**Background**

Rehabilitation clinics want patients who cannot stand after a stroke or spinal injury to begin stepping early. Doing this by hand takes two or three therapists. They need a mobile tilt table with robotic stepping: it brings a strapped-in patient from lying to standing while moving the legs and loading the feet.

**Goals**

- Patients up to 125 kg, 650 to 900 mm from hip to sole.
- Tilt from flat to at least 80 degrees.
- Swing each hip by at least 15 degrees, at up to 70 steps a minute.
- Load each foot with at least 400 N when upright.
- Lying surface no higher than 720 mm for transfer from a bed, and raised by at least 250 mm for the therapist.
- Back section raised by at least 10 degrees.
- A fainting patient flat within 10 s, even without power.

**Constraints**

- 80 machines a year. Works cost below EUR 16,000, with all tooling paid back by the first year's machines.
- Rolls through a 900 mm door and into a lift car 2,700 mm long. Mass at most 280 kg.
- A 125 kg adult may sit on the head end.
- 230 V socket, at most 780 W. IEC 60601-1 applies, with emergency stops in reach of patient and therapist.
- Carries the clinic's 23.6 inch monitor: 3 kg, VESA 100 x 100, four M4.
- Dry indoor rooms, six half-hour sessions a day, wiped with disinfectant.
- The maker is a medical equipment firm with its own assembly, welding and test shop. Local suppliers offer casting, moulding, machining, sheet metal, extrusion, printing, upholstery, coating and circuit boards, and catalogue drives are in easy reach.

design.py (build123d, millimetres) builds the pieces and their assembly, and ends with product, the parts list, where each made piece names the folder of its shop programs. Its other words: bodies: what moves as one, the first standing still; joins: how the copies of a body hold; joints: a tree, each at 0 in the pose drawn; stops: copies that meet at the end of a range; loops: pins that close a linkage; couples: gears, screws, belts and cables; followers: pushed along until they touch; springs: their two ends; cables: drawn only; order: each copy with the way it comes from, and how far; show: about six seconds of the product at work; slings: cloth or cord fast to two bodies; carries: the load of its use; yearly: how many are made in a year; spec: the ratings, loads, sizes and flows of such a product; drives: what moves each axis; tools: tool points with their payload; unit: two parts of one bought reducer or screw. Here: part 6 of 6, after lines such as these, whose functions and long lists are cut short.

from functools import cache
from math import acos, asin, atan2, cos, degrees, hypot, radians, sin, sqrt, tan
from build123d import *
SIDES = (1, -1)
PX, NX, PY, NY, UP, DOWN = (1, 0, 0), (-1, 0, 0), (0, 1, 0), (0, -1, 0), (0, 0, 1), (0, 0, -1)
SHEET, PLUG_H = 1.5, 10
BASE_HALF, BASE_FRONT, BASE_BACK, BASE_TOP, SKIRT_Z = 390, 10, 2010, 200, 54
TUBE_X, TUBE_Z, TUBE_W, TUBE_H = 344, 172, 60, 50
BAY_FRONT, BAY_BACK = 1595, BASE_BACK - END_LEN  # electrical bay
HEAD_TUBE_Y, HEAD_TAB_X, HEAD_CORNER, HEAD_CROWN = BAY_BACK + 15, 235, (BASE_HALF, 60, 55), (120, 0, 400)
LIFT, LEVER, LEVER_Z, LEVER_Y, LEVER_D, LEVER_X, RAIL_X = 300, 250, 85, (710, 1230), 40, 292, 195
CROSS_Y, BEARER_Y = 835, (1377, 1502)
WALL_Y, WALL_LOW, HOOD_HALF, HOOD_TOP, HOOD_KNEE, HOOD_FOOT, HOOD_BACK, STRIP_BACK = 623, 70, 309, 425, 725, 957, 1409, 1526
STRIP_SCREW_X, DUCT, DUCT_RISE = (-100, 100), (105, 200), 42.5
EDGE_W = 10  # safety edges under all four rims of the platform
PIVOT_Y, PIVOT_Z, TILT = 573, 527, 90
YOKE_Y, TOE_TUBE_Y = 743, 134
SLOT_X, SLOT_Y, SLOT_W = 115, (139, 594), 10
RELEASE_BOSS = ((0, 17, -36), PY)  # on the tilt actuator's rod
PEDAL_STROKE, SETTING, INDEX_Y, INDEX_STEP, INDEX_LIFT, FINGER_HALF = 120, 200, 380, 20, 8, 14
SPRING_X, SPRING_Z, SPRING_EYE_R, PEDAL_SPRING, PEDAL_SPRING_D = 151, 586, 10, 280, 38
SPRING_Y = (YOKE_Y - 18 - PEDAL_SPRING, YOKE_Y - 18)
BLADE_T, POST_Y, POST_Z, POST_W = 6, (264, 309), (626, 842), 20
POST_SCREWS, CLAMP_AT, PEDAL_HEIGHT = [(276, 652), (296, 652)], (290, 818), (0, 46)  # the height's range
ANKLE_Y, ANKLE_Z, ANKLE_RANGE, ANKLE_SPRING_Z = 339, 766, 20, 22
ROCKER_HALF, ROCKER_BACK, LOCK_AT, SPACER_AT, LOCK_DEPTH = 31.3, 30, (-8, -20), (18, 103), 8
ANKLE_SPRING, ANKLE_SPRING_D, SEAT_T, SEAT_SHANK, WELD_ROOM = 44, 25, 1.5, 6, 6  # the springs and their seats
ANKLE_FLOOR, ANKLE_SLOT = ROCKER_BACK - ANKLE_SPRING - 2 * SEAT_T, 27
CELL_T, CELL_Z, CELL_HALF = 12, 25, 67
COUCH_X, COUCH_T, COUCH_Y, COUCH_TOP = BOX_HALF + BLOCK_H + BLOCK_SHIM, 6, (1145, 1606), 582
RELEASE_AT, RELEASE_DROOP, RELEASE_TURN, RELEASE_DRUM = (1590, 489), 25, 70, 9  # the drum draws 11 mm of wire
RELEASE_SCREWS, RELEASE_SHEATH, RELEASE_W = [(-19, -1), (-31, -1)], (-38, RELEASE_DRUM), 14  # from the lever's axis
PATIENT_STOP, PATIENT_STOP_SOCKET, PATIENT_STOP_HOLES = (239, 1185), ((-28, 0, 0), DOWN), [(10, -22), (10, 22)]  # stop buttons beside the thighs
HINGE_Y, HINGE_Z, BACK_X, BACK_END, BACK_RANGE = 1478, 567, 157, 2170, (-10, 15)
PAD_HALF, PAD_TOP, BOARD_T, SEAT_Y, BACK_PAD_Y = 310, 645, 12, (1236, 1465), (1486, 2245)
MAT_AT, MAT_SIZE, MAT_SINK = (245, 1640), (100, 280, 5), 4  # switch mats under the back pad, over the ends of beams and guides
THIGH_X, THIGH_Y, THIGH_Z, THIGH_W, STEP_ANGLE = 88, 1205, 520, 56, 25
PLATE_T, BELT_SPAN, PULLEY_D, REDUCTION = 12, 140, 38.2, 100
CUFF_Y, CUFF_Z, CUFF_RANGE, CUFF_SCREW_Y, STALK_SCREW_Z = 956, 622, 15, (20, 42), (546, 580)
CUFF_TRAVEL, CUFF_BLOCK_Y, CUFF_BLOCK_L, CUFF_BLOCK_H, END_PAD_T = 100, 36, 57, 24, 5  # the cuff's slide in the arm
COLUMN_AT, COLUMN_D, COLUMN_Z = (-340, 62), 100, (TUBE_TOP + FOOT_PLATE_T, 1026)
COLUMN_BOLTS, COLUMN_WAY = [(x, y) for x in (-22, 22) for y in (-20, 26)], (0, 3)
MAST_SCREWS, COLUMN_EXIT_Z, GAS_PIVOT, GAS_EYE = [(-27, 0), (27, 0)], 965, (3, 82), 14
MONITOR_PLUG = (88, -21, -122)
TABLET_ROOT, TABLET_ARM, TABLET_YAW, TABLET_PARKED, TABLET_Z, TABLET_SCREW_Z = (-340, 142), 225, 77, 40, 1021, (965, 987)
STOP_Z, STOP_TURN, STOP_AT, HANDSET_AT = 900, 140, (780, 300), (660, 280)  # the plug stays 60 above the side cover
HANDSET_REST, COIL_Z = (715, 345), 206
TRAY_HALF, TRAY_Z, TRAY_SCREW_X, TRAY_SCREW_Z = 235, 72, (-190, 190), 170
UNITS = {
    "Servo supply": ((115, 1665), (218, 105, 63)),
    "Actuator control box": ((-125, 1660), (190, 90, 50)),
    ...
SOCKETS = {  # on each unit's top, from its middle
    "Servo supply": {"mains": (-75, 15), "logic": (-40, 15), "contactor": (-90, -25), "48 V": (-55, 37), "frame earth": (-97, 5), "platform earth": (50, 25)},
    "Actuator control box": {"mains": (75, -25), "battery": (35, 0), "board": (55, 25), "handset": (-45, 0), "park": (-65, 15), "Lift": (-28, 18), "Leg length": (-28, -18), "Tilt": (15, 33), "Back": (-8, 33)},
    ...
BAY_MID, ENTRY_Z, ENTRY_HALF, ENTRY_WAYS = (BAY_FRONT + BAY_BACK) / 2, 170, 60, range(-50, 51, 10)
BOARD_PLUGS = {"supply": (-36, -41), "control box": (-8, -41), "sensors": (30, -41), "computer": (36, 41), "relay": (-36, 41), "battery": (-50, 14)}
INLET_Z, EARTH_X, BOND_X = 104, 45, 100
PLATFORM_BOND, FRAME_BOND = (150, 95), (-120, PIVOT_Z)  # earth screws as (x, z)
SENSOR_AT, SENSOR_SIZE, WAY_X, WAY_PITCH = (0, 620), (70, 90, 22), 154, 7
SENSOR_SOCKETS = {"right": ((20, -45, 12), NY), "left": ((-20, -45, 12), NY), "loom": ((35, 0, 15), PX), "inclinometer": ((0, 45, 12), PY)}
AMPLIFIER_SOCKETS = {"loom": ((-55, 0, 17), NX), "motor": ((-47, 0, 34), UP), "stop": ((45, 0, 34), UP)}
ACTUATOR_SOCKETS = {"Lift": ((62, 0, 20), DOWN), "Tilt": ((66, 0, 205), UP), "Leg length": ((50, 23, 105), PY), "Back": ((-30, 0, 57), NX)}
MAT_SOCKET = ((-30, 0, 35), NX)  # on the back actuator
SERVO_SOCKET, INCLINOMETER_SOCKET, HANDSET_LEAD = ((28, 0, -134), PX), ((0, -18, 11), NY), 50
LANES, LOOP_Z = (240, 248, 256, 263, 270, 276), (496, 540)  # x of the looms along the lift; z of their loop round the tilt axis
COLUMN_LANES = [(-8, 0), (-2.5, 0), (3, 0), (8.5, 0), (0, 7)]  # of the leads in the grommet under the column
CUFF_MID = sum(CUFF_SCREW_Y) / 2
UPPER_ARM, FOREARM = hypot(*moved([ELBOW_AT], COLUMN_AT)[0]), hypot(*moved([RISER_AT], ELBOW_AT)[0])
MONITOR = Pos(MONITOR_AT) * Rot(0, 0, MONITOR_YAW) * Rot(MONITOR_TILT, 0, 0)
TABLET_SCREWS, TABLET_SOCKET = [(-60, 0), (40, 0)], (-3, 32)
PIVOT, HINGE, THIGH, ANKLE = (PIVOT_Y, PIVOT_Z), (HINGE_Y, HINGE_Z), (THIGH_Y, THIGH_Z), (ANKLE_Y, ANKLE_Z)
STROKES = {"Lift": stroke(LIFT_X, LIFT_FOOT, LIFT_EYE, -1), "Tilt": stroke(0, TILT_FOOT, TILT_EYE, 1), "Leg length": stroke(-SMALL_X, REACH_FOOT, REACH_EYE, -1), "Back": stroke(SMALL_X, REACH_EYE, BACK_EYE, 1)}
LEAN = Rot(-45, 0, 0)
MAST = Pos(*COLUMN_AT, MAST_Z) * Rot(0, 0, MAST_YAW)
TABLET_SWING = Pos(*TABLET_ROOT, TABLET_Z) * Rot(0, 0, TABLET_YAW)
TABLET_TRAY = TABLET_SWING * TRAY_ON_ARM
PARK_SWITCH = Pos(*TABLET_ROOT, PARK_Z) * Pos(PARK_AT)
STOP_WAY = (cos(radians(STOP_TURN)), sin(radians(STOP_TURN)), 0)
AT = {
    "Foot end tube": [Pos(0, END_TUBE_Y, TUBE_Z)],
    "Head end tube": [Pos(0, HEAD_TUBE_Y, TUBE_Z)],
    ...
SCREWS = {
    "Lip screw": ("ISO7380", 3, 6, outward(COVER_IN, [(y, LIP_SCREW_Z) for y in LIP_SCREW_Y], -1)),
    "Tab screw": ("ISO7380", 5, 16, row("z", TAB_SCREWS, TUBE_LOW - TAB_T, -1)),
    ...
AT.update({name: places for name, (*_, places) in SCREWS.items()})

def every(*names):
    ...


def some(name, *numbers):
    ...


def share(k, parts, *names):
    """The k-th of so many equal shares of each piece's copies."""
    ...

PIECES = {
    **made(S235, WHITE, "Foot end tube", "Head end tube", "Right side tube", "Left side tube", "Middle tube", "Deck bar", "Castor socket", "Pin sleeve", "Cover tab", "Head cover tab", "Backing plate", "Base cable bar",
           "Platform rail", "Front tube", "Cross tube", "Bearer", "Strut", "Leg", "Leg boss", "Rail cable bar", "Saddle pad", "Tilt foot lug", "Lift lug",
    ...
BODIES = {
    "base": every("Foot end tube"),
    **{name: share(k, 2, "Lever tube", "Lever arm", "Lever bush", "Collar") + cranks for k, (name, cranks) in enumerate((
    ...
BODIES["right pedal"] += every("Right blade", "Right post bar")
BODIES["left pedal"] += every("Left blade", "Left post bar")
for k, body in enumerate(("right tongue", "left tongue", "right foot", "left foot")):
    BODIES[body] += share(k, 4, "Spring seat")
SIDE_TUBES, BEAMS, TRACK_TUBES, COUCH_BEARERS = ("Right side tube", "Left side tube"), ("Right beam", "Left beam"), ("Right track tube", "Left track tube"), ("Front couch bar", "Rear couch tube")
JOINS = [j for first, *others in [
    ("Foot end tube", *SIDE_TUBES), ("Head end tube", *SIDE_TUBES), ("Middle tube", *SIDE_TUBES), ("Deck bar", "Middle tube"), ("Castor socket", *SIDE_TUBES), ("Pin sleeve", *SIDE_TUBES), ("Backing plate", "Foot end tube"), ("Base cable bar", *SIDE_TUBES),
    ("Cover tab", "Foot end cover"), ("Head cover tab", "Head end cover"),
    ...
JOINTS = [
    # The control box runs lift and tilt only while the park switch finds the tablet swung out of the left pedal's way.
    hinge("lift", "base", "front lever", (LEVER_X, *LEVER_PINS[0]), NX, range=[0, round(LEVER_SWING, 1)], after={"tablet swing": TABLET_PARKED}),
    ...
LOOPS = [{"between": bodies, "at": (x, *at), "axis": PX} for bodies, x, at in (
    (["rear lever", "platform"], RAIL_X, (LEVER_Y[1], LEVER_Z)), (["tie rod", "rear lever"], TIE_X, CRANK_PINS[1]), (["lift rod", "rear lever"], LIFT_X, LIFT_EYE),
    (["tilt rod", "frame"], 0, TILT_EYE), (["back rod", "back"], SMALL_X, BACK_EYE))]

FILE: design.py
# The tilt actuator carries the frame at every angle; rests and buffers only steady it at the two ends.
# The thigh arms' stop pins meet the ends of their slots 2 degrees beyond the controller's range.
STOPS = [
    {"joint": "tilt", "at": 0, "between": ["Right beam-1", "Rest pad-1"]},
    {"joint": "tilt", "at": TILT, "between": ["Right beam-1", "Buffer-1"]},
    *[{"joint": "release", "at": at, "between": ["Release lever-1", "Release housing-1"]} for at in (0, RELEASE_TURN)],
    *[{"joint": f"{side} {joint}", "at": at, "between": between} for k, side in enumerate(("right", "left"), 1) for joint, at, between in (
        ("pedal", 0, [f"Slider tab-{2 * k}", f"Pedal buffer-{2 * k - 1}"]), ("pedal", -PEDAL_STROKE, [f"Slider tab-{2 * k}", f"Pedal buffer-{2 * k}"]),
        ("pedal setting", 0, [f"Pedal carriage-{k}", f"Setting stop-{2 * k - 1}"]), ("pedal setting", SETTING, [f"Pedal carriage-{k}", f"Setting stop-{2 * k}"]),
        ("pedal height", PEDAL_HEIGHT[0], [f"Tongue-{k}", f"Clamp lever-{k}"]), ("pedal height", PEDAL_HEIGHT[1], [f"Tongue-{k}", f"Guide pin-{k}"]),
        ("ankle", -ANKLE_RANGE, [f"Rocker-{k}", f"Ankle block-{k}"]), ("ankle", ANKLE_RANGE, [f"Rocker-{k}", f"Ankle block-{k}"]),
        ("cuff slide", 0, [f"Cuff block-{k}", f"End pad-{2 * k - 1}"]), ("cuff slide", CUFF_TRAVEL, [f"Cuff block-{k}", f"End pad-{2 * k}"]),
        ("cuff", -CUFF_RANGE, [f"Cuff shell-{k}", f"Stalk cheek-{2 * k}"]), ("cuff", CUFF_RANGE, [f"Cuff shell-{k}", f"Stalk cheek-{2 * k}"]))],
]

SPRINGS = [spring for k, (side, s) in enumerate((("right", 1), ("left", -1)), 1) for spring in (
    {"copy": f"Pedal spring-{k}", "from": [f"{side} slider", (s * SPRING_X, SPRING_Y[0], SPRING_Z)], "to": ["frame", (s * SPRING_X, SPRING_Y[1], SPRING_Z)]},
    *[{"copy": f"Ankle spring-{2 * k - 1 + j}", "from": [f"{side} tongue", (s * SLOT_X, ANKLE_Y + ANKLE_FLOOR + SEAT_T, ANKLE_Z + w * ANKLE_SPRING_Z)], "to": [f"{side} foot", (s * SLOT_X, ANKLE_Y + ROCKER_BACK - SEAT_T, ANKLE_Z + w * ANKLE_SPRING_Z)]} for j, w in enumerate(SIDES)])]


def cable(d, *route, r=None, finish="black rubber"):
    """A cable through rounded corners; a name in the route says which body holds the corners after it, and "free" that none does."""
    body, bodies, points = "base", [], []
    for item in route:
        if isinstance(item, str):
            body = item
        else:
            bodies.append(body)
            points.append(Vector(item))
    runs = [b - a for a, b in zip(points, points[1:])]
    stations = [(bodies[0], points[0], runs[0])]
    rooms = [run.length / (1 if k in (0, len(runs) - 1) else 2) for k, run in enumerate(runs)]
    for body, p, a, b, *room in zip(bodies[1:], points[1:], runs, runs[1:], rooms, rooms[1:]):
        cut = min((r or 4 * d) * tan(radians(a.get_angle(b)) / 2), *room)
        stations += [(body, p - a.normalized() * cut, a), (body, p + b.normalized() * cut, b)]
    stations.append((bodies[-1], points[-1], runs[-1]))
    kept = [stations[0]] + [s for s, before in zip(stations[1:], stations) if (s[1] - before[1]).length > 1 or before[0] == "free"]
    return {"d": d, "finish": finish, "through": [[body, [round(v, 1) for v in p], [round(v, 3) for v in way.normalized()]] for body, p, way in kept if body != "free"]}


def terminal(name, label):
    """A plug on the top of a unit in the tray, or a header on the controller board."""
    if name == BOARD:
        return tuple((AT[BOARD][0] * Pos(*BOARD_PLUGS[label], 1.6)).position)
    return tuple((AT[name][0] * Pos(*SOCKETS[name][label], UNITS[name][1][2] + PLUG_H)).position)


def into(place, socket, straight=30):
    """The last corner of a lead, and its end in a socket's plug."""
    point, way = socket
    return [tuple((place * Pos(Vector(point) + Vector(way) * far)).position) for far in (PLUG_H + straight, PLUG_H)]


def into_actuator(name):
    return into(STROKES[name][0], ACTUATOR_SOCKETS[name])


def jumper(d, a, b, z):
    return cable(d, a, (*a[:2], z), (*b[:2], z), b)


def out_of_tray(start, z, s, way, x):
    """Through one way of a cable entry, and on to x."""
    y = BAY_MID + ENTRY_WAYS[way]
    return [start, (*start[:2], z), (s * (TRAY_HALF - 35), y, ENTRY_Z), (s * x, y, ENTRY_Z)]


def to_platform(start, z, s, lane):
    """Out of the tray's side, along the rear lift lever and under its tube."""
    x = s * LANES[lane]
    return [*out_of_tray(start, z, s, lane, 268 + 3 * lane), (x, 1600, 128), (x, 1500, 150), "rear lever", (x, 1430, 150), (x, 1290, 56), "platform", (x, 1180, 56), (x, 1080, 140)]


def in_duct(x, along):
    return tuple((Pos(x, *PIVOT) * LEAN * Pos(0, along, DUCT_RISE)).position)


def to_frame(start, z, s, lane):
    """On through the leg's duct, and half round the tilt axis so that tilting only slackens it."""
    x, duct, inner = s * LANES[lane], s * (RAIL_X + 8 * (lane - 1)), s * (WAY_X + WAY_PITCH * (lane - 1))
    return [*to_platform(start, z, s, lane), (x, 880, 140), (x, 800, 195 + 9 * lane), (inner, 800, 195 + 9 * lane), (inner, 800, 375), in_duct(duct, DUCT[1] + 18), in_duct(duct, DUCT[0] - 10),
            in_duct(inner, 62), (inner, 610, LOOP_Z[0]), "free", (inner, PIVOT_Y - 25, LOOP_Z[0]), "frame", (inner, PIVOT_Y - 25, LOOP_Z[1]), (inner, 630, LOOP_Z[1])]


def to_couch(start, z, s, lane, x):
    """On through the yoke, and down the middle between the thigh drives."""
    inner = s * (WAY_X + WAY_PITCH * (lane - 1))
    level = PIVOT_Z + 9 * (lane - 0.5)
    return [*to_frame(start, z, s, lane), (inner, 690, level), (inner, YOKE_Y, level), (x / 2, YOKE_Y, level), (x, 830, level), (x, 1000, 490), "couch", (x, 1250, level)]


def to_column(start, z, lane):
    """Between the left side tube and its cover, into the foot end tube and up the column."""
    gap, level, (x, y, _) = -382.5, 180 - 6.5 * lane, Vector(COLUMN_AT) + Vector(COLUMN_WAY) + Vector(COLUMN_LANES[lane])
    out, low = 288 + 5 * lane, 141 - 6.5 * lane
    return [*out_of_tray(start, z, -1, len(LANES) + lane, out), (-out, 1698 + 7 * lane, low), (gap, 1693 + 7 * lane, low), (gap, 1620, low), (gap, 1540, level), (gap, y, level), (x, y, level), (x, y, 400)]


def to_column_top(start, z, lane):
    x, y, level = COLUMN_AT[0] + 18, COLUMN_AT[1] - 12 + 6 * lane, COLUMN_EXIT_Z - 6 * (lane - 2)
    return [*to_column(start, z, lane), (x, y, 800), (x, y, level)]


def to_monitor(shift):
    """From the mast's clip, under both arms, to the monitor's plug."""
    clip, forearm = (MAST * Pos(shift, 31, 0)).position, AT["Monitor forearm"][0]
    under = lambda x, z: tuple((forearm * Pos(x, shift, z)).position)
    plug = lambda y, z: tuple((MONITOR * Pos(MONITOR_PLUG) * Pos(shift, y, z)).position)
    return [(clip.X, clip.Y, 1092), (clip.X, clip.Y, 1190), (-268, 0, 1190 + shift), (-268, -75, 1140 + shift), "monitor forearm", under(-25, -50), under(35, -26.5), under(FOREARM - 25, -26.5), (22, -25, 1132 + shift), "monitor", plug(-12, -62), plug(0, 0)]


def load_cell_lead(side, s):
    """Down the post and through the lid's slot. From the carriage it rolls in a loop beside the rail, 290 mm long, which gives the pedal its stroke and its setting."""
    x, loop, y, cell = s * SLOT_X, s * 46, POST_Y[1] + 12, ANKLE_Y + ROCKER_BACK + 3 + CELL_T / 2
    return cable(3, f"{side} foot", (x, cell, ANKLE_Z + CELL_Z - CELL_HALF), (x, cell, 672), f"{side} pedal", (x, y, 672), (x, y, 599), (loop, y, 599), (loop, y, 548), "free", (loop, 215, 548),
                 "frame", (loop, 215, 509), (loop, 430, 509), *into(AT["Load cell amplifier"][0], SENSOR_SOCKETS[side], 60), r=19, finish="#d8d8d8 plastic")


def handset_lead():
    """24 coils, which draw out to 2 m; they lie on the side cover."""
    x, (y, z), back = -HOOD_HALF - HANDSET_LEAD, HANDSET_AT, -HOOD_HALF - 9
    coils = [(x - 28 * (k % 4 in (1, 2)), y - 36 + 1.25 * k, COIL_Z + 28 * (k % 4 > 1)) for k in range(4 * 24)]
    end, low = y + 125, COIL_Z + 20
    return cable(4, "platform", (x, y, z - 14), (x, y, z - 32), (x + 8, y - 46, z - 40), *coils, (x, end, low), (back, end, low), (back, HANDSET_REST[0], low), (back, HANDSET_REST[0], HANDSET_REST[1] - 65))


def release_cable():
    """The Bowden cable from the lever's housing, under the beam and the thigh drive, to the tilt actuator's quick release."""
    x, y, z, lane, low = COUCH_X - RELEASE_W / 2, RELEASE_AT[0] + RELEASE_SHEATH[0], RELEASE_AT[1] + RELEASE_SHEATH[1], 183, 464
    return cable(5, "couch", (x, y, z), (x, y - 40, z), (235, y - 90, 480), (lane, y - 130, low), (lane, 1200, low), "frame", (110, 930, 455), "tilt rod", *into(STROKES["Tilt"][1], RELEASE_BOSS, 60), r=50)


BOX, RELAY, CONTACTOR, SUPPLY, PC, BOARD = "Actuator control box", "Safety relay", "Actuator contactor", "Servo supply", "Computer", "Controller board"
INLET_BACK, EARTH = BASE_BACK - 45, "#8fb33a plastic"
EDGE_IN, EDGE_Z, FRONT_EDGE_Z, SOCKET_BACK, BUTTON_BACK = HOOD_HALF - EDGE_W, BASE_TOP - EDGE_W / 2, WALL_LOW - EDGE_W / 2, 14 - HOOD_HALF, 38 - HOOD_HALF
MAT_LEAD, MAT_FACE = MAT_AT[0] - MAT_SIZE[0] / 2 + 8, COUCH_TOP + MAT_SINK - MAT_SIZE[2]


# Electrics. Every lead ends in a keyed plug.
# 230 V: inlet with switch and 2 x T6.3 A fuses -> servo supply -> logic supply, and through the actuator contactor -> actuator control box. Mains stays in the head end of the base, shut in by the tray, its sides and the deck.
# Earth: inlet -> studs of their own on tray and head end cover; on to base frame, platform and tilting frame, each on a bare spot. Ring tags are not drawn
# 48 V, 21 A: servo supply -> safety relay's contactor and a 15 A fuse -> each servo drive (10 A, 30 A for 2 s) by a hybrid cable, 2 x 1.5 mm2 with CAN and safe torque off;
#   each drive -> its motor, brake and encoder by one hybrid cable. The patient's two stop buttons lie on spare cores of the drives' supply cables, through a socket on each drive.
# 24 V, 8 A: control box -> lift, tilt, leg length and back actuators (2 x 1 mm2 with Hall encoder and limit switches). They run only while a key of the handset is held.
#   The battery feeds the control box through the actuator contactor. In a power cut the controller board switches itself over to the battery too (0.5 A), and keeps the safety relay
#   and the contactor in, so that the handset lowers the couch. It lets go of the battery once the couch is flat and down, or after 15 minutes.
#   The four safety edges lie in series on the handset socket; they stop the lift and reverse it. The park switch goes to an input of the control box, and frees lift and tilt.
#   The two switch mats under the back pad lie in series on spare cores of the back actuator's cable; they stop and reverse back and leg length.
# 24 V, 4 A: logic supply -> controller board -> computer (with RS-232) -> monitor and touch panel; board -> safety relay and contactor coils; board -> load cell amplifier -> inclinometer (with CAN); each load cell -> the amplifier.
# Stop: the buttons on column, housing, handset and couch lie in series on the safety relay, which cuts all six drives. It drops the 48 V contactor and both servo drives' torque,
#   and the actuator contactor, which parts the control box from both mains and battery.
# After a stop, or with no power at all, the lever on the couch's side frees the tilt actuator through a Bowden cable. The return springs push the frame off its buffers,
#   and it sinks flat against the release's damper in about 5 s.
CABLES = [
    cable(7, (0, INLET_BACK, INLET_Z), (0, 1862, INLET_Z), (0, 1862, 186), (40, 1680, 186), terminal(SUPPLY, "mains")),
    cable(3, (14, INLET_BACK, INLET_Z), (14, 1938, INLET_Z), (EARTH_X, 1938, INLET_Z), (EARTH_X, BAY_BACK + 10.5, INLET_Z), finish=EARTH),
    cable(3, (-14, INLET_BACK, INLET_Z), (-14, 1945, INLET_Z), (-EARTH_X, 1945, INLET_Z), (-EARTH_X, BASE_BACK - 12, INLET_Z), finish=EARTH),
    cable(3, (EARTH_X + 2, BAY_BACK + 6, INLET_Z), (BOND_X - 25, BAY_BACK + 6, INLET_Z), (BOND_X, 1955, 130), (BOND_X, 1955, TUBE_Z), (BOND_X, HEAD_TUBE_Y + 17, TUBE_Z), finish=EARTH),
    cable(3, *to_platform(terminal(SUPPLY, "platform earth"), 165, 1, 4), (LANES[4], 905, 140), (LANES[4], 905, PLATFORM_BOND[1]), (PLATFORM_BOND[0], 905, PLATFORM_BOND[1]), (PLATFORM_BOND[0], CROSS_Y + 32, PLATFORM_BOND[1]), finish=EARTH),
    cable(3, *to_frame(terminal(SUPPLY, "frame earth"), 170, -1, 0), (WAY_PITCH - WAY_X, 690, PIVOT_Z), (WAY_PITCH - WAY_X, 800, PIVOT_Z), (FRAME_BOND[0], 800, PIVOT_Z), (FRAME_BOND[0], YOKE_Y + 27, PIVOT_Z), finish=EARTH),
    jumper(5, terminal(SUPPLY, "logic"), terminal("Logic supply", "mains"), 170),
    jumper(6, terminal(SUPPLY, "contactor"), terminal(CONTACTOR, "mains in"), 178),
    jumper(6, terminal(CONTACTOR, "mains out"), terminal(BOX, "mains"), 192),
    jumper(6, terminal(SUPPLY, "48 V"), terminal(RELAY, "48 V"), 186),
    jumper(5, terminal("Battery", "contactor"), terminal(CONTACTOR, "battery in"), 164),
    jumper(5, terminal(CONTACTOR, "battery out"), terminal(BOX, "battery"), 171),
    jumper(4, terminal("Battery", "board"), terminal(BOARD, "battery"), 150),
    jumper(4, terminal(RELAY, "coil"), terminal(CONTACTOR, "coil"), 160),
    jumper(4, terminal("Logic supply", "board"), terminal(BOARD, "supply"), 165),
    jumper(4, terminal(BOARD, "control box"), terminal(BOX, "board"), 156),
    jumper(4, terminal(BOARD, "computer"), terminal(PC, "board"), 152),
    jumper(4, terminal(BOARD, "relay"), terminal(RELAY, "board"), 155),
    cable(4, *to_platform(terminal(RELAY, "housing stop"), 150, -1, 3), (-LANES[3], 820, 140), (-236, STOP_AT[0], 215), (-236, *STOP_AT), (BUTTON_BACK, *STOP_AT)),
    cable(4, *to_platform(terminal(BOX, "handset"), 165, -1, 4), (-LANES[4], 760, 140), (-255, 715, HANDSET_AT[1]), (-255, *HANDSET_AT), (SOCKET_BACK, *HANDSET_AT)),
    cable(3, "platform", (SOCKET_BACK, HANDSET_AT[0], HANDSET_AT[1] + 5), (-250, HANDSET_AT[0], HANDSET_AT[1] + 5), (-250, STOP_AT[0] - 6, STOP_AT[1]), (BUTTON_BACK, STOP_AT[0] - 6, STOP_AT[1])),
    cable(3, "platform", (SOCKET_BACK, HANDSET_AT[0], HANDSET_AT[1] - 5), (-270, HANDSET_AT[0], HANDSET_AT[1] - 5), (-270, HANDSET_AT[0], FRONT_EDGE_Z), (-270, WALL_Y + EDGE_W, FRONT_EDGE_Z)),
    cable(3, "platform", (270, WALL_Y + EDGE_W, FRONT_EDGE_Z), (270, HANDSET_AT[0], FRONT_EDGE_Z), (270, HANDSET_AT[0], EDGE_Z), (EDGE_IN, HANDSET_AT[0], EDGE_Z)),
    *[cable(3, "platform", *[(s * x, y, BASE_TOP - EDGE_W - drop) for x, y, drop in ((EDGE_IN + 5, 1500, 0), (EDGE_IN + 5, 1500, 18), (275, STRIP_BACK - 5, 18), (275, STRIP_BACK - 5, 0))]) for s in SIDES],
    handset_lead(),
    cable(5, *to_platform(terminal(BOX, "Lift"), 165, -1, 5), (-LANES[5], 900, 140), (-250, 830, 190), (-122, 830, 190), "lift case", *into_actuator("Lift")),
    cable(5, *to_platform(terminal(BOX, "Tilt"), 178, 1, 3), (LANES[3], 860, 140), (250, 770, 215), (135, 770, 215), (120, 765, 322), "tilt case", *into_actuator("Tilt")),
    cable(5, *to_frame(terminal(BOX, "Leg length"), 170, -1, 2), (-WAY_X - WAY_PITCH, 690, PIVOT_Z), (-WAY_X - WAY_PITCH, 800, PIVOT_Z), *into_actuator("Leg length")),
    cable(5, *to_couch(terminal(BOX, "Back"), 188, 1, 0, 4), (4, 1310, 478), "back case", *into_actuator("Back")),
    cable(3, "back", *[(s * MAT_LEAD, 1565, z) for s in SIDES for z in (MAT_FACE, HINGE_Z - 22)[::s]]),
    cable(3, "back", (-MAT_LEAD, 1545, MAT_FACE), (-MAT_LEAD, 1545, HINGE_Z - 22), (-40, 1545, HINGE_Z - 22), "couch", (-20, 1470, 490), (-20, 1310, 440), "back case", *into(STROKES["Back"][0], MAT_SOCKET)),
    *[cable(7, *to_couch(terminal(RELAY, f"{side} drive"), 165 + 10 * s, s, 1, s * 10), (s * 10, 1365, 532), *into(amplifier, AMPLIFIER_SOCKETS["loom"], 36)) for side, s, amplifier in zip(("right", "left"), SIDES, AT["Servo amplifier"])],
    *[cable(6, "couch", *into(amplifier, AMPLIFIER_SOCKETS["motor"])[::-1], (s * 36, 1400, 452), *into(motor, SERVO_SOCKET)) for s, amplifier, motor in zip(SIDES, AT["Servo amplifier"], AT["Servo motor"])],
    *[cable(3, "couch", *into(amplifier, AMPLIFIER_SOCKETS["stop"], 15)[::-1], (s * 150, 1462, 515), (s * 211, 1462, 530), (s * 211, 1440, 553), *into(button, PATIENT_STOP_SOCKET, 19))
      for s, amplifier, button in zip(SIDES, AT["Servo amplifier"], AT["Patient stop button"])],
    cable(4, *to_frame(terminal(BOARD, "sensors"), 160, 1, 2)[:-1], (WAY_X + WAY_PITCH, SENSOR_AT[1], LOOP_Z[1]), *into(AT["Load cell amplifier"][0], SENSOR_SOCKETS["loom"], 120)),
    cable(4, "frame", *into(AT["Load cell amplifier"][0], SENSOR_SOCKETS["inclinometer"], 22)[::-1], *into(AT["Inclinometer"][0], INCLINOMETER_SOCKET, 18)),
    release_cable(),
    load_cell_lead("right", 1),
    load_cell_lead("left", -1),
    cable(4, *to_column(terminal(RELAY, "column stop"), 160, 0), (COLUMN_AT[0] + 22, COLUMN_AT[1] - 18, 800), Vector(*COLUMN_AT, STOP_Z) - Vector(STOP_WAY) * 28, Vector(*COLUMN_AT, STOP_Z) + Vector(STOP_WAY) * 12),
    cable(6, *to_column_top(terminal(PC, "video"), 176, 1), (-428, 56, 971), (-400, -10, 980), (-290, -8, 1018), (-255, 75, 1030), (-330, 130, 1052), (-398, 70, 1052), (-345, 12, 1048), (-290, 35, 1050), *to_monitor(-2), r=30),
    cable(3, *to_column_top(terminal(PC, "monitor"), 168, 2), (-415, 62, 965), (-395, 138, 970), (-300, 138, 985), (-250, 105, 1025), *to_monitor(3.5), r=24),
    cable(4, *to_column_top(terminal(PC, "tablet"), 162, 3), (-405, 68, 959), (-390, 130, 960), (*TABLET_ROOT, 968), "tablet", *[tuple((TABLET_SWING * Pos(*p)).position) for p in ((52, 19, -44), (100, 19, -8), (TABLET_ARM - 20, 19, -8))],
          *[tuple((TABLET_TRAY * Pos(*TABLET_SOCKET, z)).position) for z in (-52, SHEET - PLUG_H)]),

    cable(3, *to_column(terminal(BOX, "park"), 158, 4), (-335, 72, 800), (-335, 70, COLUMN_EXIT_Z + 1), (-405, 70, COLUMN_EXIT_Z + 1), (-402, 140, 972), *[tuple((PARK_SWITCH * Pos(0, 8, z)).position) for z in (-19, 0)]),
]


def put(what, way=None, travel=60):
    return [{"put": every(what) if isinstance(what, str) else what, **({"from": way, "travel": travel} if way else {})}]


def axially(what, travel=None, axis=(0, 0, 1)):
    """Steps that bring each copy in along its own axis; those that come the same way share a step."""
    steps = {}
    for copy in every(what) if isinstance(what, str) else what:
        name, _, k = copy.rpartition("-")
        place = AT[name][int(k) - 1]
        way = tuple(round(v, 4) + 0.0 for v in (place * Pos(axis)).position - place.position)
        steps.setdefault((way, travel or SCREWS[name][2] + 2), []).append(copy)
    return [{"put": names, "from": way, "travel": far} for (way, far), names in steps.items()]


def clips(what):
    return axially(what, 20, (-1, 0, 0))


def group(name, *steps):
    return [{"group": name, "steps": [s for some_steps in steps for s in some_steps]}]


def fit(name, way, travel):
    return put([f"@{name}"], way, travel)


def pinned(*numbers):
    return [s for k in numbers for s in axially(some("Eye pin", k), 45) + clips(some("Eye clip", k))]


def lever_steps(k, name):
    mine = lambda piece: share(k, 2, piece)
    return group(name, put(mine("Lever tube")), *([put("Lift crank", NX, 300), put(some("Crank", 3, 4), PX, 220)] if k else [put(some("Crank", 1, 2), PX, 220)]),
                 *[put([mine(piece)[j]], way, 110) for piece in ("Collar", "Lever arm") for j, way in enumerate((PX, NX))], put("Lever cable bar", DOWN, 10) * k, axially(mine("Lever bush"), 15))


def drive_steps(k, side):
    """Each bearing is pressed by one ring only, and its other ring slides into place."""
    mine, out, back = lambda *names: share(k, 2, *names), (SIDES[k], 0, 0), (-SIDES[k], 0, 0)
    bearing = lambda name: mine(f"{name} bearing inner", f"{name} bearing outer")
    return group(
        f"{side} drive", put(mine("Gear housing")), put(bearing("Output"), out, 50),
        group(f"{side} output", put(mine("Output shaft")), put(mine("Flexspline"), out, 10), axially(mine("Cup screw"))),
        fit(f"{side} output", out, 130), put(mine("Circular spline"), out, 15),
        group(f"{side} input", put(mine("Input shaft")), put(mine("Input key"), DOWN, 10), put(mine("Wave generator"), back, 35), clips(mine("Input clip")), put(bearing("Pilot"), back, 10), put(bearing("Input"), out, 40)),
        fit(f"{side} input", out, 40), put(mine("Wave spring"), out, 35), put(f"{side.title()} motor plate", out, 45), axially(mine("Spline screw")), put(mine("Servo motor", "Servo shaft"), back, 35), axially(mine("Motor screw")),
        group(f"{side} belt", put(mine("Motor pulley", "Input pulley")), [{"put": mine("Toothed belt"), "in_place": "wound"}]), fit(f"{side} belt", out, 30), axially(mine("Motor set screw", "Input set screw"), 45),
        put(mine("Belt guard"), out, 35), axially(mine("Guard screw")), put(mine("Key"), PY, 10),
        group(f"{side} arm", put(mine("Thigh arm")), put(mine("Stop pin"), out, 25), put(mine("Stop sleeve"), out, 12), put(mine("End pad"), UP, 25), put(mine("Cuff rail", "Cuff block"), UP, 25), axially(mine("Cuff rail screw"))),
        fit(f"{side} arm", back, 80), axially(mine("Arm set screw")),
        group(f"{side} support", put(mine("Support bracket")), put(bearing("Support"), back, 15)), fit(f"{side} support", back, 82), axially(mine("Support screw"), 92), put(mine("Output circlip"), back, 6),
        put(mine("Cuff stalk"), UP, 10), axially(mine("Stalk bolt")), put(mine("Stalk cheek"), UP, 70), axially(mine("Stalk screw")), put(mine("Friction washer"), UP, 30),
        group(f"{side} cuff", put(mine("Cuff knuckle")), put(mine("Cuff shell"), UP, 10), put(mine("Cuff strap"), UP, 20), put(mine("Cuff spacer"), UP, 10), put(mine("Cuff clamp"), UP, 10), axially(mine("Cuff screw")),
              put(mine("Cuff pad"), UP, 10), put(mine("Cuff buckle"), PX, 10)),
        fit(f"{side} cuff", UP, 40), axially(mine("Cuff pin"), 60), clips(mine("Cuff clip")))


def pedal_steps(k, side):
    mine, out, back = lambda *names: share(k, 2, *names), (SIDES[k], 0, 0), (-SIDES[k], 0, 0)
    return group(
        f"{side} pedal", put(mine("Ankle block")), put(mine("Tongue"), NY, 10), axially(mine("Ankle bush"), 20), put(share(k, 4, "Spring seat"), PY, 40), put(mine("Ankle spring"), PY, 40),
        group(f"{side} foot", put(mine("Rocker")), put(mine("Rocker web"), NY, 30), put(mine("Cell nut") + share(k + 2, 4, "Spring seat"), NY, 5), axially(mine("Spacer bolt")), put(mine("Spacer nut"), back, 15), put(mine("Load cell"), PY, 10),
              axially(mine("Cell screw")), put(mine("Binding"), PY, 10), put(mine("Sole clamp"), PY, 90), axially(mine("Sole screw")), put(mine("Sole"), PY, 90), put(mine("Toe strap", "Ankle strap"), PY, 70),
              axially(mine("Strap nut"), 8), axially(mine("Strap screw")), put(mine("Ratchet buckle"), out, 10), put(mine("Toe ladder", "Ankle ladder"), NY, 90), axially(mine("Ladder screw"))),
        fit(f"{side} foot", PY, 70), axially(mine("Ankle pin"), 80), clips(mine("Ankle clip")), put(mine("Plunger nut"), DOWN, 35), put(mine("Lock plunger", "Plunger knob"), out, 12))


def slider_steps(k, side):
    mine = lambda *names: share(k, 2, *names)
    web, tab = mine("Slider tab")
    return group(f"{side} slider", put(mine("Pedal slider")), put([web], PY, 10), put([tab], DOWN, 10), put(mine("Slider head"), PY, 10), put(mine("Slider spring lug"), UP, 10), axially(mine("Setting stop")))


def post_steps(k, side):
    """The pedal's tongue goes sideways onto the guide pin, before the inner bar shuts it in."""
    mine, back = lambda *names: share(k, 2, *names), (-SIDES[k], 0, 0)
    return [*group(f"{side} post bar", put(f"{side.title()} post bar"), put(mine("Guide pin"), back, 12)), *fit(f"{side} post bar", UP, 100), *axially(mine("Blade screw")),
            {"put": [f"@{side} pedal"], "path": [(-7 * SIDES[k], 0, 0), (0, 0, 130)]}, *put(mine("Inner post bar"), NY, 60), *axially(mine("Post screw"), 50)]


def tray_side_steps(k, side):
    mine = lambda *names: share(k, 2, *names)
    return group(f"{side} tray side", put(mine("Tray side")), axially(mine("Tray side nut"), 5), put(mine("Cable entry"), (SIDES[k], 0, 0), 8))


def strapped(strap, *clamps):
    return [{"put": every(strap), "in_place": "wound"}, *[step for copies, way in clamps for step in put(some("Strap clamp", *copies), way, 10)]]


def threaded(what):
    return [{"put": every(what) if isinstance(what, str) else what, "in_place": "threaded"}]


def harness_steps(k, side):
    mine = lambda name: share(k, 2, name)
    return [*group(f"{side} suspension", put(mine("Strap ring")), threaded(mine("Suspension strap")), put(mine("Strap adjuster"), PY, 80)), *fit(f"{side} suspension", UP, 15),
            *group(f"{side} leg loop", put(mine("Leg loop")), [{"put": share(k + 2, 4, "Harness buckle"), "path": [(54 * SIDES[k], 0, 0), (0, -60, 0)]}]), *fit(f"{side} leg loop", NY, 70)]


def pad_steps(name):
    return group(f"{name.lower()} pad", put(f"{name} board"), put(f"{name} nut", UP, 12), put(f"{name} foam", UP, 10), put(f"{name} cover", UP, 70))


def actuator(name):
    return every(f"{name} actuator", f"{name} actuator rod")


COVERED = some("Rail screw", 3, 5, 9, 10, 13, 15, 19, 20)  # the blocks are slid aside for these
ASIDE = {block: (0, y, 0) for blocks, y in ((some("Carriage block", 1, 3), -90), (some("Carriage block", 2, 4), 70), (every("Slider block"), -100)) for block in blocks}

ORDER = [step for steps in [
    # Base frame
    put("Foot end tube"), put(every(*SIDE_TUBES), UP), put("Head end tube", UP), put("Middle tube", UP), put("Deck bar", UP, 20), put("Castor socket", UP), axially("Pin sleeve", 70, (0, 0, -1)),
    put("Backing plate", NX, 75), put("Base cable bar", DOWN, 10), axially(every("Tab nut", "Plate nut", "Tray nut", "Bond nut"), 12),
    *[put(share(k, 4, "Castor stem", "Castor body", "Castor wheels", "Castor tyre"), DOWN, 40) for k in range(4)],
    # Platform with its levers and actuators
    lever_steps(0, "front lever"), lever_steps(1, "rear lever"), group("tie rod", put("Tie rod"), put("Tie rod bush", PX, 25)),
    group("platform", put("Front tube"), put("Platform rail", PY, 10), put("Cross tube", DOWN, 10), put(every("Saddle pad", "Rail cable bar"), DOWN, 10), put("Bearer", UP, 10), put("Strut", UP, 30), put("Spring bar", NY, 15), put("Leg", UP, 50), axially("Leg boss", 45),
          *[put(share(k, 2, "Return spring", "Return spring rod"), NY, 115) for k in range(2)], put("Return spring nut", PY, 100),
          put("Tilt foot lug", (0, -1, -1), 20), put("Lift lug", UP, 10), axially("Pivot bush", 20), axially(every("Bulkhead nut", "Buffer nut", "Strip nut"), 14), axially(some("Bond screw", 2)),
          put(share(0, 2, "Saddle"), DOWN, 10), put(share(0, 2, "Saddle liner"), DOWN, 30), fit("front lever", DOWN, 130), fit("rear lever", DOWN, 130),
          put(share(1, 2, "Saddle liner"), DOWN, 30), put(share(1, 2, "Saddle"), DOWN, 30), axially("Saddle screw"), fit("tie rod", UP, 40), pinned(1, 2), put(actuator("Lift"), UP, 40), pinned(3, 4), put(actuator("Tilt"), UP, 40), pinned(5)),
    fit("platform", UP, 170), put("Lever shim", UP, 40), axially("Lever pin", 85), put(some("Lever circlip", 1, 2), NX, 8), put(some("Lever circlip", 3, 4), PX, 8),
    group("bulkhead", put("Bulkhead"), put("Hood nut", DOWN, 5)),
    put("Side cover", UP, 160), axially("Lip screw"), fit("bulkhead", NY, 90), axially("Bulkhead screw"), put("Front safety edge", DOWN, 10), put("Buffer", NY, 15), axially("Buffer screw", 36), put("Cable duct", (0, 1, 1), 10),
    group("hood", put("Hood"), put("Right cheek", PX, 20), put("Left cheek", NX, 20), put(every("Right safety edge", "Left safety edge"), DOWN, 20)),
    fit("hood", UP, 300), axially("Hood screw"), put(every("Housing stop button", "Handset plug", "Handset"), NX, 80), group("rests", put(some("Rest foot", 1)), put(some("Curved rest", 1), UP, 10), put(some("Rest pad", 1), UP, 10)), fit("rests", UP, 40),
    group("left rest", put(some("Rest foot", 2)), put(some("Curved rest", 2), UP, 10), put(some("Rest pad", 2), UP, 10)), fit("left rest", UP, 40), axially("Rest screw", 62),
    group("deck strip", put("Deck strip"), put("Rear safety edge", DOWN, 10)), fit("deck strip", UP, 20), axially("Strip screw"),
    # Tilting frame with the pedal guides
    *[group(f"{side} carriage", put(share(k, 2, "Pedal carriage")), put(f"{side.title()} blade", UP, 10)) for k, side in enumerate(("right", "left"))],
    slider_steps(0, "right"), slider_steps(1, "left"),
    *[group(f"{side} handle", put(share(k, 2, "Handle")), axially(share(k, 2, "Handle stud"))) for k, side in enumerate(("right", "left"))],
    group("frame", put("Yoke"), put(every(*BEAMS), UP, 70), put("Tail bar", DOWN, 10), put("Bow", NY, 10), put("Toe tube", DOWN, 35), put(every(*TRACK_TUBES), DOWN, 35), axially("Pivot boss", 35), put(every("Tilt lug", "Leg length lug"), DOWN, 10),
          put("Buffer lug", UP, 60), put("Striker bar", DOWN, 15), put("Yoke spring lug", UP, 10), axially("Pedal buffer", 15), axially("Beam nut", 14),
          put("Beam plug", PY, 15), fit("right handle", PX, 15), fit("left handle", NX, 15), axially("Handle screw", 45), put(some("Couch guide", 1), PX, 10), put(some("Couch guide", 2), NX, 10), axially("Guide screw"), put("Couch guide block", PY, 420),
          *[put(share(k, 2, "Pedal rail", "Carriage block", "Slider block"), UP, 40) for k in range(2)],
          axially([c for c in every("Rail screw") if c not in COVERED]), [{**axially(COVERED)[0], "aside": ASIDE}], fit("right slider", UP, 60), fit("left slider", UP, 60), axially("Slider screw"),
          fit("right carriage", UP, 10), fit("left carriage", UP, 10), axially("Carriage screw"), *[put(share(k, 2, "Index body", "Index pin"), UP, 65) for k in range(2)], put("Pedal spring", UP, 40),
          axially(every("Track grommet", "Yoke grommet"), 10), put("Foot box floor", DOWN, 10), axially("Floor screw"), axially("Striker", 10), put("Load cell amplifier", UP, 70), axially("Sensor screw"), put("Inclinometer", UP, 10), axially("Inclinometer screw"), axially(some("Bond screw", 3)),
          put(actuator("Leg length"), DOWN, 32), pinned(7)),
    fit("frame", UP, 140), put(some("Pivot washer", 1, 4), DOWN, 70), axially("Pivot pin", 80), put(some("Pivot washer", 2), NX, 10), put(some("Pivot washer", 3), PX, 10),
    put(some("Pivot circlip", 1), NX, 6), put(some("Pivot circlip", 2), PX, 6), axially("Pivot cap", 8), pinned(6),
    group("lid", put("Foot box lid"), put("Lid skirt", DOWN, 60), put("Lid tab", DOWN, 10)), fit("lid", UP, 165), axially("Lid screw", 70),
    *[put(share(k, 2, "Index knob", "Index grip"), UP, 20) for k in range(2)],
    # Couch with the thigh drives and the back
    drive_steps(0, "right"), drive_steps(1, "left"), pad_steps("Seat"), pad_steps("Back"),
    group("back", put(some("Back tube", 1)), put(every("Back cross tube", "Back head tube"), NX, 10), put(some("Back tube", 2), NX, 10), put("Back lever", DOWN, 10), axially("Hinge bush", 10), put("Back tube plug", PY, 15),
          axially("Harness nut", 14), fit("back pad", UP, 10), put("Switch mat", DOWN, 10), axially("Back screw", 42), put("Chest belt", UP, 10), strapped("Back strap", ((1, 2), DOWN), ((3, 4), NY)), axially("Harness screw")),
    group("couch", put(some("Couch side", 1)), put(every(*COUCH_BEARERS), NX, 10), put(some("Couch side", 2), NX, 10), put("Couch nose", UP, 30), put("Hanger", DOWN, 10), put(every("Hinge lug", "Anchor plate"), PY, 10),
          fit("right drive", DOWN, 250), fit("left drive", DOWN, 250), axially(every("Drive screw", "Front drive screw"), 40), put("Servo amplifier", DOWN, 10), axially("Amplifier screw", 30), fit("back", UP, 160), put("Hinge washer", DOWN, 30), axially("Hinge pin", 62), clips("Hinge clip"),
          put(actuator("Back"), DOWN, 40), pinned(9, 10), fit("seat pad", UP, 80), axially(every("Seat screw", "Front seat screw"), 32), strapped("Anchor strap", ((5, 6), PY)), axially("Anchor screw"),
          put("Patient stop button", UP, 15), axially("Patient stop screw")),
    fit("couch", UP, 200), put("Block shim", DOWN, 60), axially("Block screw"), pinned(8), put(every("Release housing", "Release lever"), DOWN, 25), axially("Release screw"),
    # Posts and pedals
    pedal_steps(0, "right"), pedal_steps(1, "left"), post_steps(0, "right"), post_steps(1, "left"), axially("Clamp lever", 50),
    # Electrics and base covers
    tray_side_steps(0, "right"), tray_side_steps(1, "left"),
    group("tray", put("Electrical tray"), put("Board standoff", DOWN, 10), put(some("Earth stud", 1), NY, 14), put("Grommet", NY, 8), fit("right tray side", PX, 30), fit("left tray side", NX, 30), axially("Tray side screw")),
    fit("tray", DOWN, 150), put(some("Earth nut", 1), PY, 14), axially(some("Bond screw", 1)),
    [{"put": share(k, 2, "Tray screw"), "path": [(0, 20 * s, 0), (0, 0, 60)]} for k, s in enumerate(SIDES)], put(every(*UNITS), UP, 130), axially("Unit screw"), put("Controller board", UP, 130), axially("Board screw", 130),
    group("foot end cover", put("Foot end cover"), put("Cover tab", PY, 10)), fit("foot end cover", NY, 120),
    group("head end cover", put("Head end cover"), put("Head cover tab", NY, 10), put(some("Earth stud", 2), PY, 14), put(some("Earth nut", 2), NY, 14), put("Mains inlet", PY, 50)), fit("head end cover", PY, 120), axially("Tab screw"),
    put(every("Foot plate", "Head deck"), UP, 10), axially("Plate screw"), axially("Deck screw"), put("Column grommet", UP, 15),
    # Column and displays
    group("column", put("Column"), put("Column foot", DOWN, 15), put("Column cap", UP, 10), axially(every("Column nut", "Exit grommet"), 12), axially("Column stop button", 45)), fit("column", UP, 10), axially("Column bolt", 70),
    put(every("Tablet bracket", "Tablet arm"), PY, 20), group("park switch", put("Park tab"), put("Park switch", PX, 10), axially("Park screw")), fit("park switch", DOWN, 50), axially("Bracket screw"),
    put("Tablet tray", UP, 20), put("Tablet", UP, 20), axially("Tablet screw"),
    put(every("Monitor mast", "Mast gas spring", "Monitor forearm", "Monitor riser", "Monitor head"), UP, 10), axially("Mast screw"), axially("Monitor", 20, (0, 1, 0)), axially("VESA screw"),
    # Harness
    put("Pelvic belt", UP, 70), harness_steps(0, "right"), harness_steps(1, "left"), put("Shoulder pad", UP, 45), put(some("Harness buckle", 1, 2), UP, 15), threaded("Shoulder strap"), threaded("Hip strap"),
    group("lap belt", put("Belt slide"), put(some("Ring tab", 2), DOWN, 10), threaded("Lap belt")), fit("lap belt", UP, 70),
    put(every("Belt tail", "Belt ring"), UP, 50), put(some("Ring tab", 1), UP, 50), put(every("Belt buckle", "Buckle tongue"), UP, 50),
] for step in steps]


def stride(lifted, standing):
    """The hip flexes by 18 degrees, which draws the foot up 45 mm; the cuff runs out along the arm meanwhile."""
    return {"move": {f"{lifted} thigh": STEP_ANGLE, f"{lifted} cuff slide": 5, f"{lifted} cuff": 7, f"{lifted} pedal": -55, f"{lifted} ankle": 8,
                     f"{standing} thigh": 0, f"{standing} cuff slide": 95, f"{standing} cuff": 0, f"{standing} pedal": -100, f"{standing} ankle": -5}, "seconds": 0.75}


product = {
    "name": "Robotic leg rehabilitation system (tilt table with robotic stepping)",
    "yearly": 80,
    "pieces": PIECES,
    "bodies": BODIES,
    "joins": JOINS,
    "joints": JOINTS,
    "loops": LOOPS,
    "stops": STOPS,
    "springs": SPRINGS,
    "followers": [{"joint": f"{side} return spring", "between": [f"Return spring rod-{k}", f"Striker-{k}"], "toward": -1} for k, side in enumerate(("right", "left"), 1)],
    "slings": [[strap, "couch", "back"] for strap in every("Hip strap")],
    "couples": [couple for k, side in enumerate(("right", "left"), 1) for couple in (
        {"follows": f"{side} reducer input", "drive": f"{side} thigh", "ratio": -REDUCTION, "between": [f"Wave generator-{k}", f"Flexspline-{k}"], "unit": True},
        {"follows": f"{side} rotor", "drive": f"{side} reducer input", "between": [f"Motor pulley-{k}", f"Input pulley-{k}"], "belt": f"Toothed belt-{k}"})],
    # Hinge ratings are the actuator's force times its arm in the flat pose. The thigh's rating is the reducer's.
    "drives": [
        {"joint": "lift", "by": actuator("Lift"), "rated": 850, "peak": 850, "speed": 3, "brake": True},
        {"joint": "tilt", "by": actuator("Tilt"), "rated": 2490, "peak": 2490, "speed": 1.6, "brake": True},
        {"joint": "leg length", "by": actuator("Leg length"), "rated": 4000, "peak": 4000, "speed": 8, "brake": True},
        {"joint": "back", "by": actuator("Back"), "rated": 1110, "peak": 1110, "speed": 2, "brake": True},
        *[{"joint": f"{side} thigh", "by": [f"Servo motor-{k}", f"Servo shaft-{k}"], "rated": 67, "peak": 157, "speed": 180, "brake": True} for k, side in enumerate(("right", "left"), 1)],
    ],
    # A patient of 125 kg: 15 kg for each leg, the rest on seat and back.
    "tools": [
        *[{"on": f"Cuff shell-{k}", "at": (s * THIGH_X, CUFF_Y + CUFF_MID, CUFF_Z + 16), "payload_kg": 15} for k, s in enumerate(SIDES, 1)],
        {"on": "Seat board-1", "at": (0, sum(SEAT_Y) / 2, COUCH_TOP + BOARD_T), "payload_kg": 45},
        {"on": "Back board-1", "at": (0, 1780, COUCH_TOP + BOARD_T), "payload_kg": 50},
    ],
    "carries": [{"on": ["Seat board-1", "Back board-1"], "newtons": 1230}],
    "cables": CABLES,
    "order": ORDER,
    "show": [
        {"move": {"tablet swing": TABLET_PARKED}, "seconds": 0.5},
        {"move": {"lift": 35, "leg length": -60, "back": 10}, "seconds": 1.2},
        {"move": {"tilt": 70, "back": -3, "right pedal": -100, "left pedal": -100, "right cuff slide": 95, "left cuff slide": 95}, "seconds": 1.8},
        stride("right", "left"), stride("left", "right"), stride("right", "left"), stride("left", "right"),
        {"move": {"tilt": 0, "back": 0, "left thigh": 0, "left cuff": 0, **{f"{side} {joint}": 0 for side in ("right", "left") for joint in ("cuff slide", "pedal", "ankle")}}, "seconds": 1.4},
        {"move": {"lift": 0, "leg length": 0}, "seconds": 0.8},
    ],
    "spec": {"grams": 230000, "size": [2410, 920, 1590], "volts": 230, "watts": 780, "mates": [["Monitor head-1", "VESA 100"]],
             "work": [{"drive": f"{side} pedal", "by": "foot", "out": f"{side} pedal", "travel": PEDAL_STROKE} for side in ("right", "left")],
             "loads": [{"on": "Sole clamp-1", "newtons": 1250, "way": NY}, *[{"on": clamp, "newtons": 615, "way": PY if k < 2 else UP} for k, clamp in enumerate(every("Strap clamp"))]]},
}
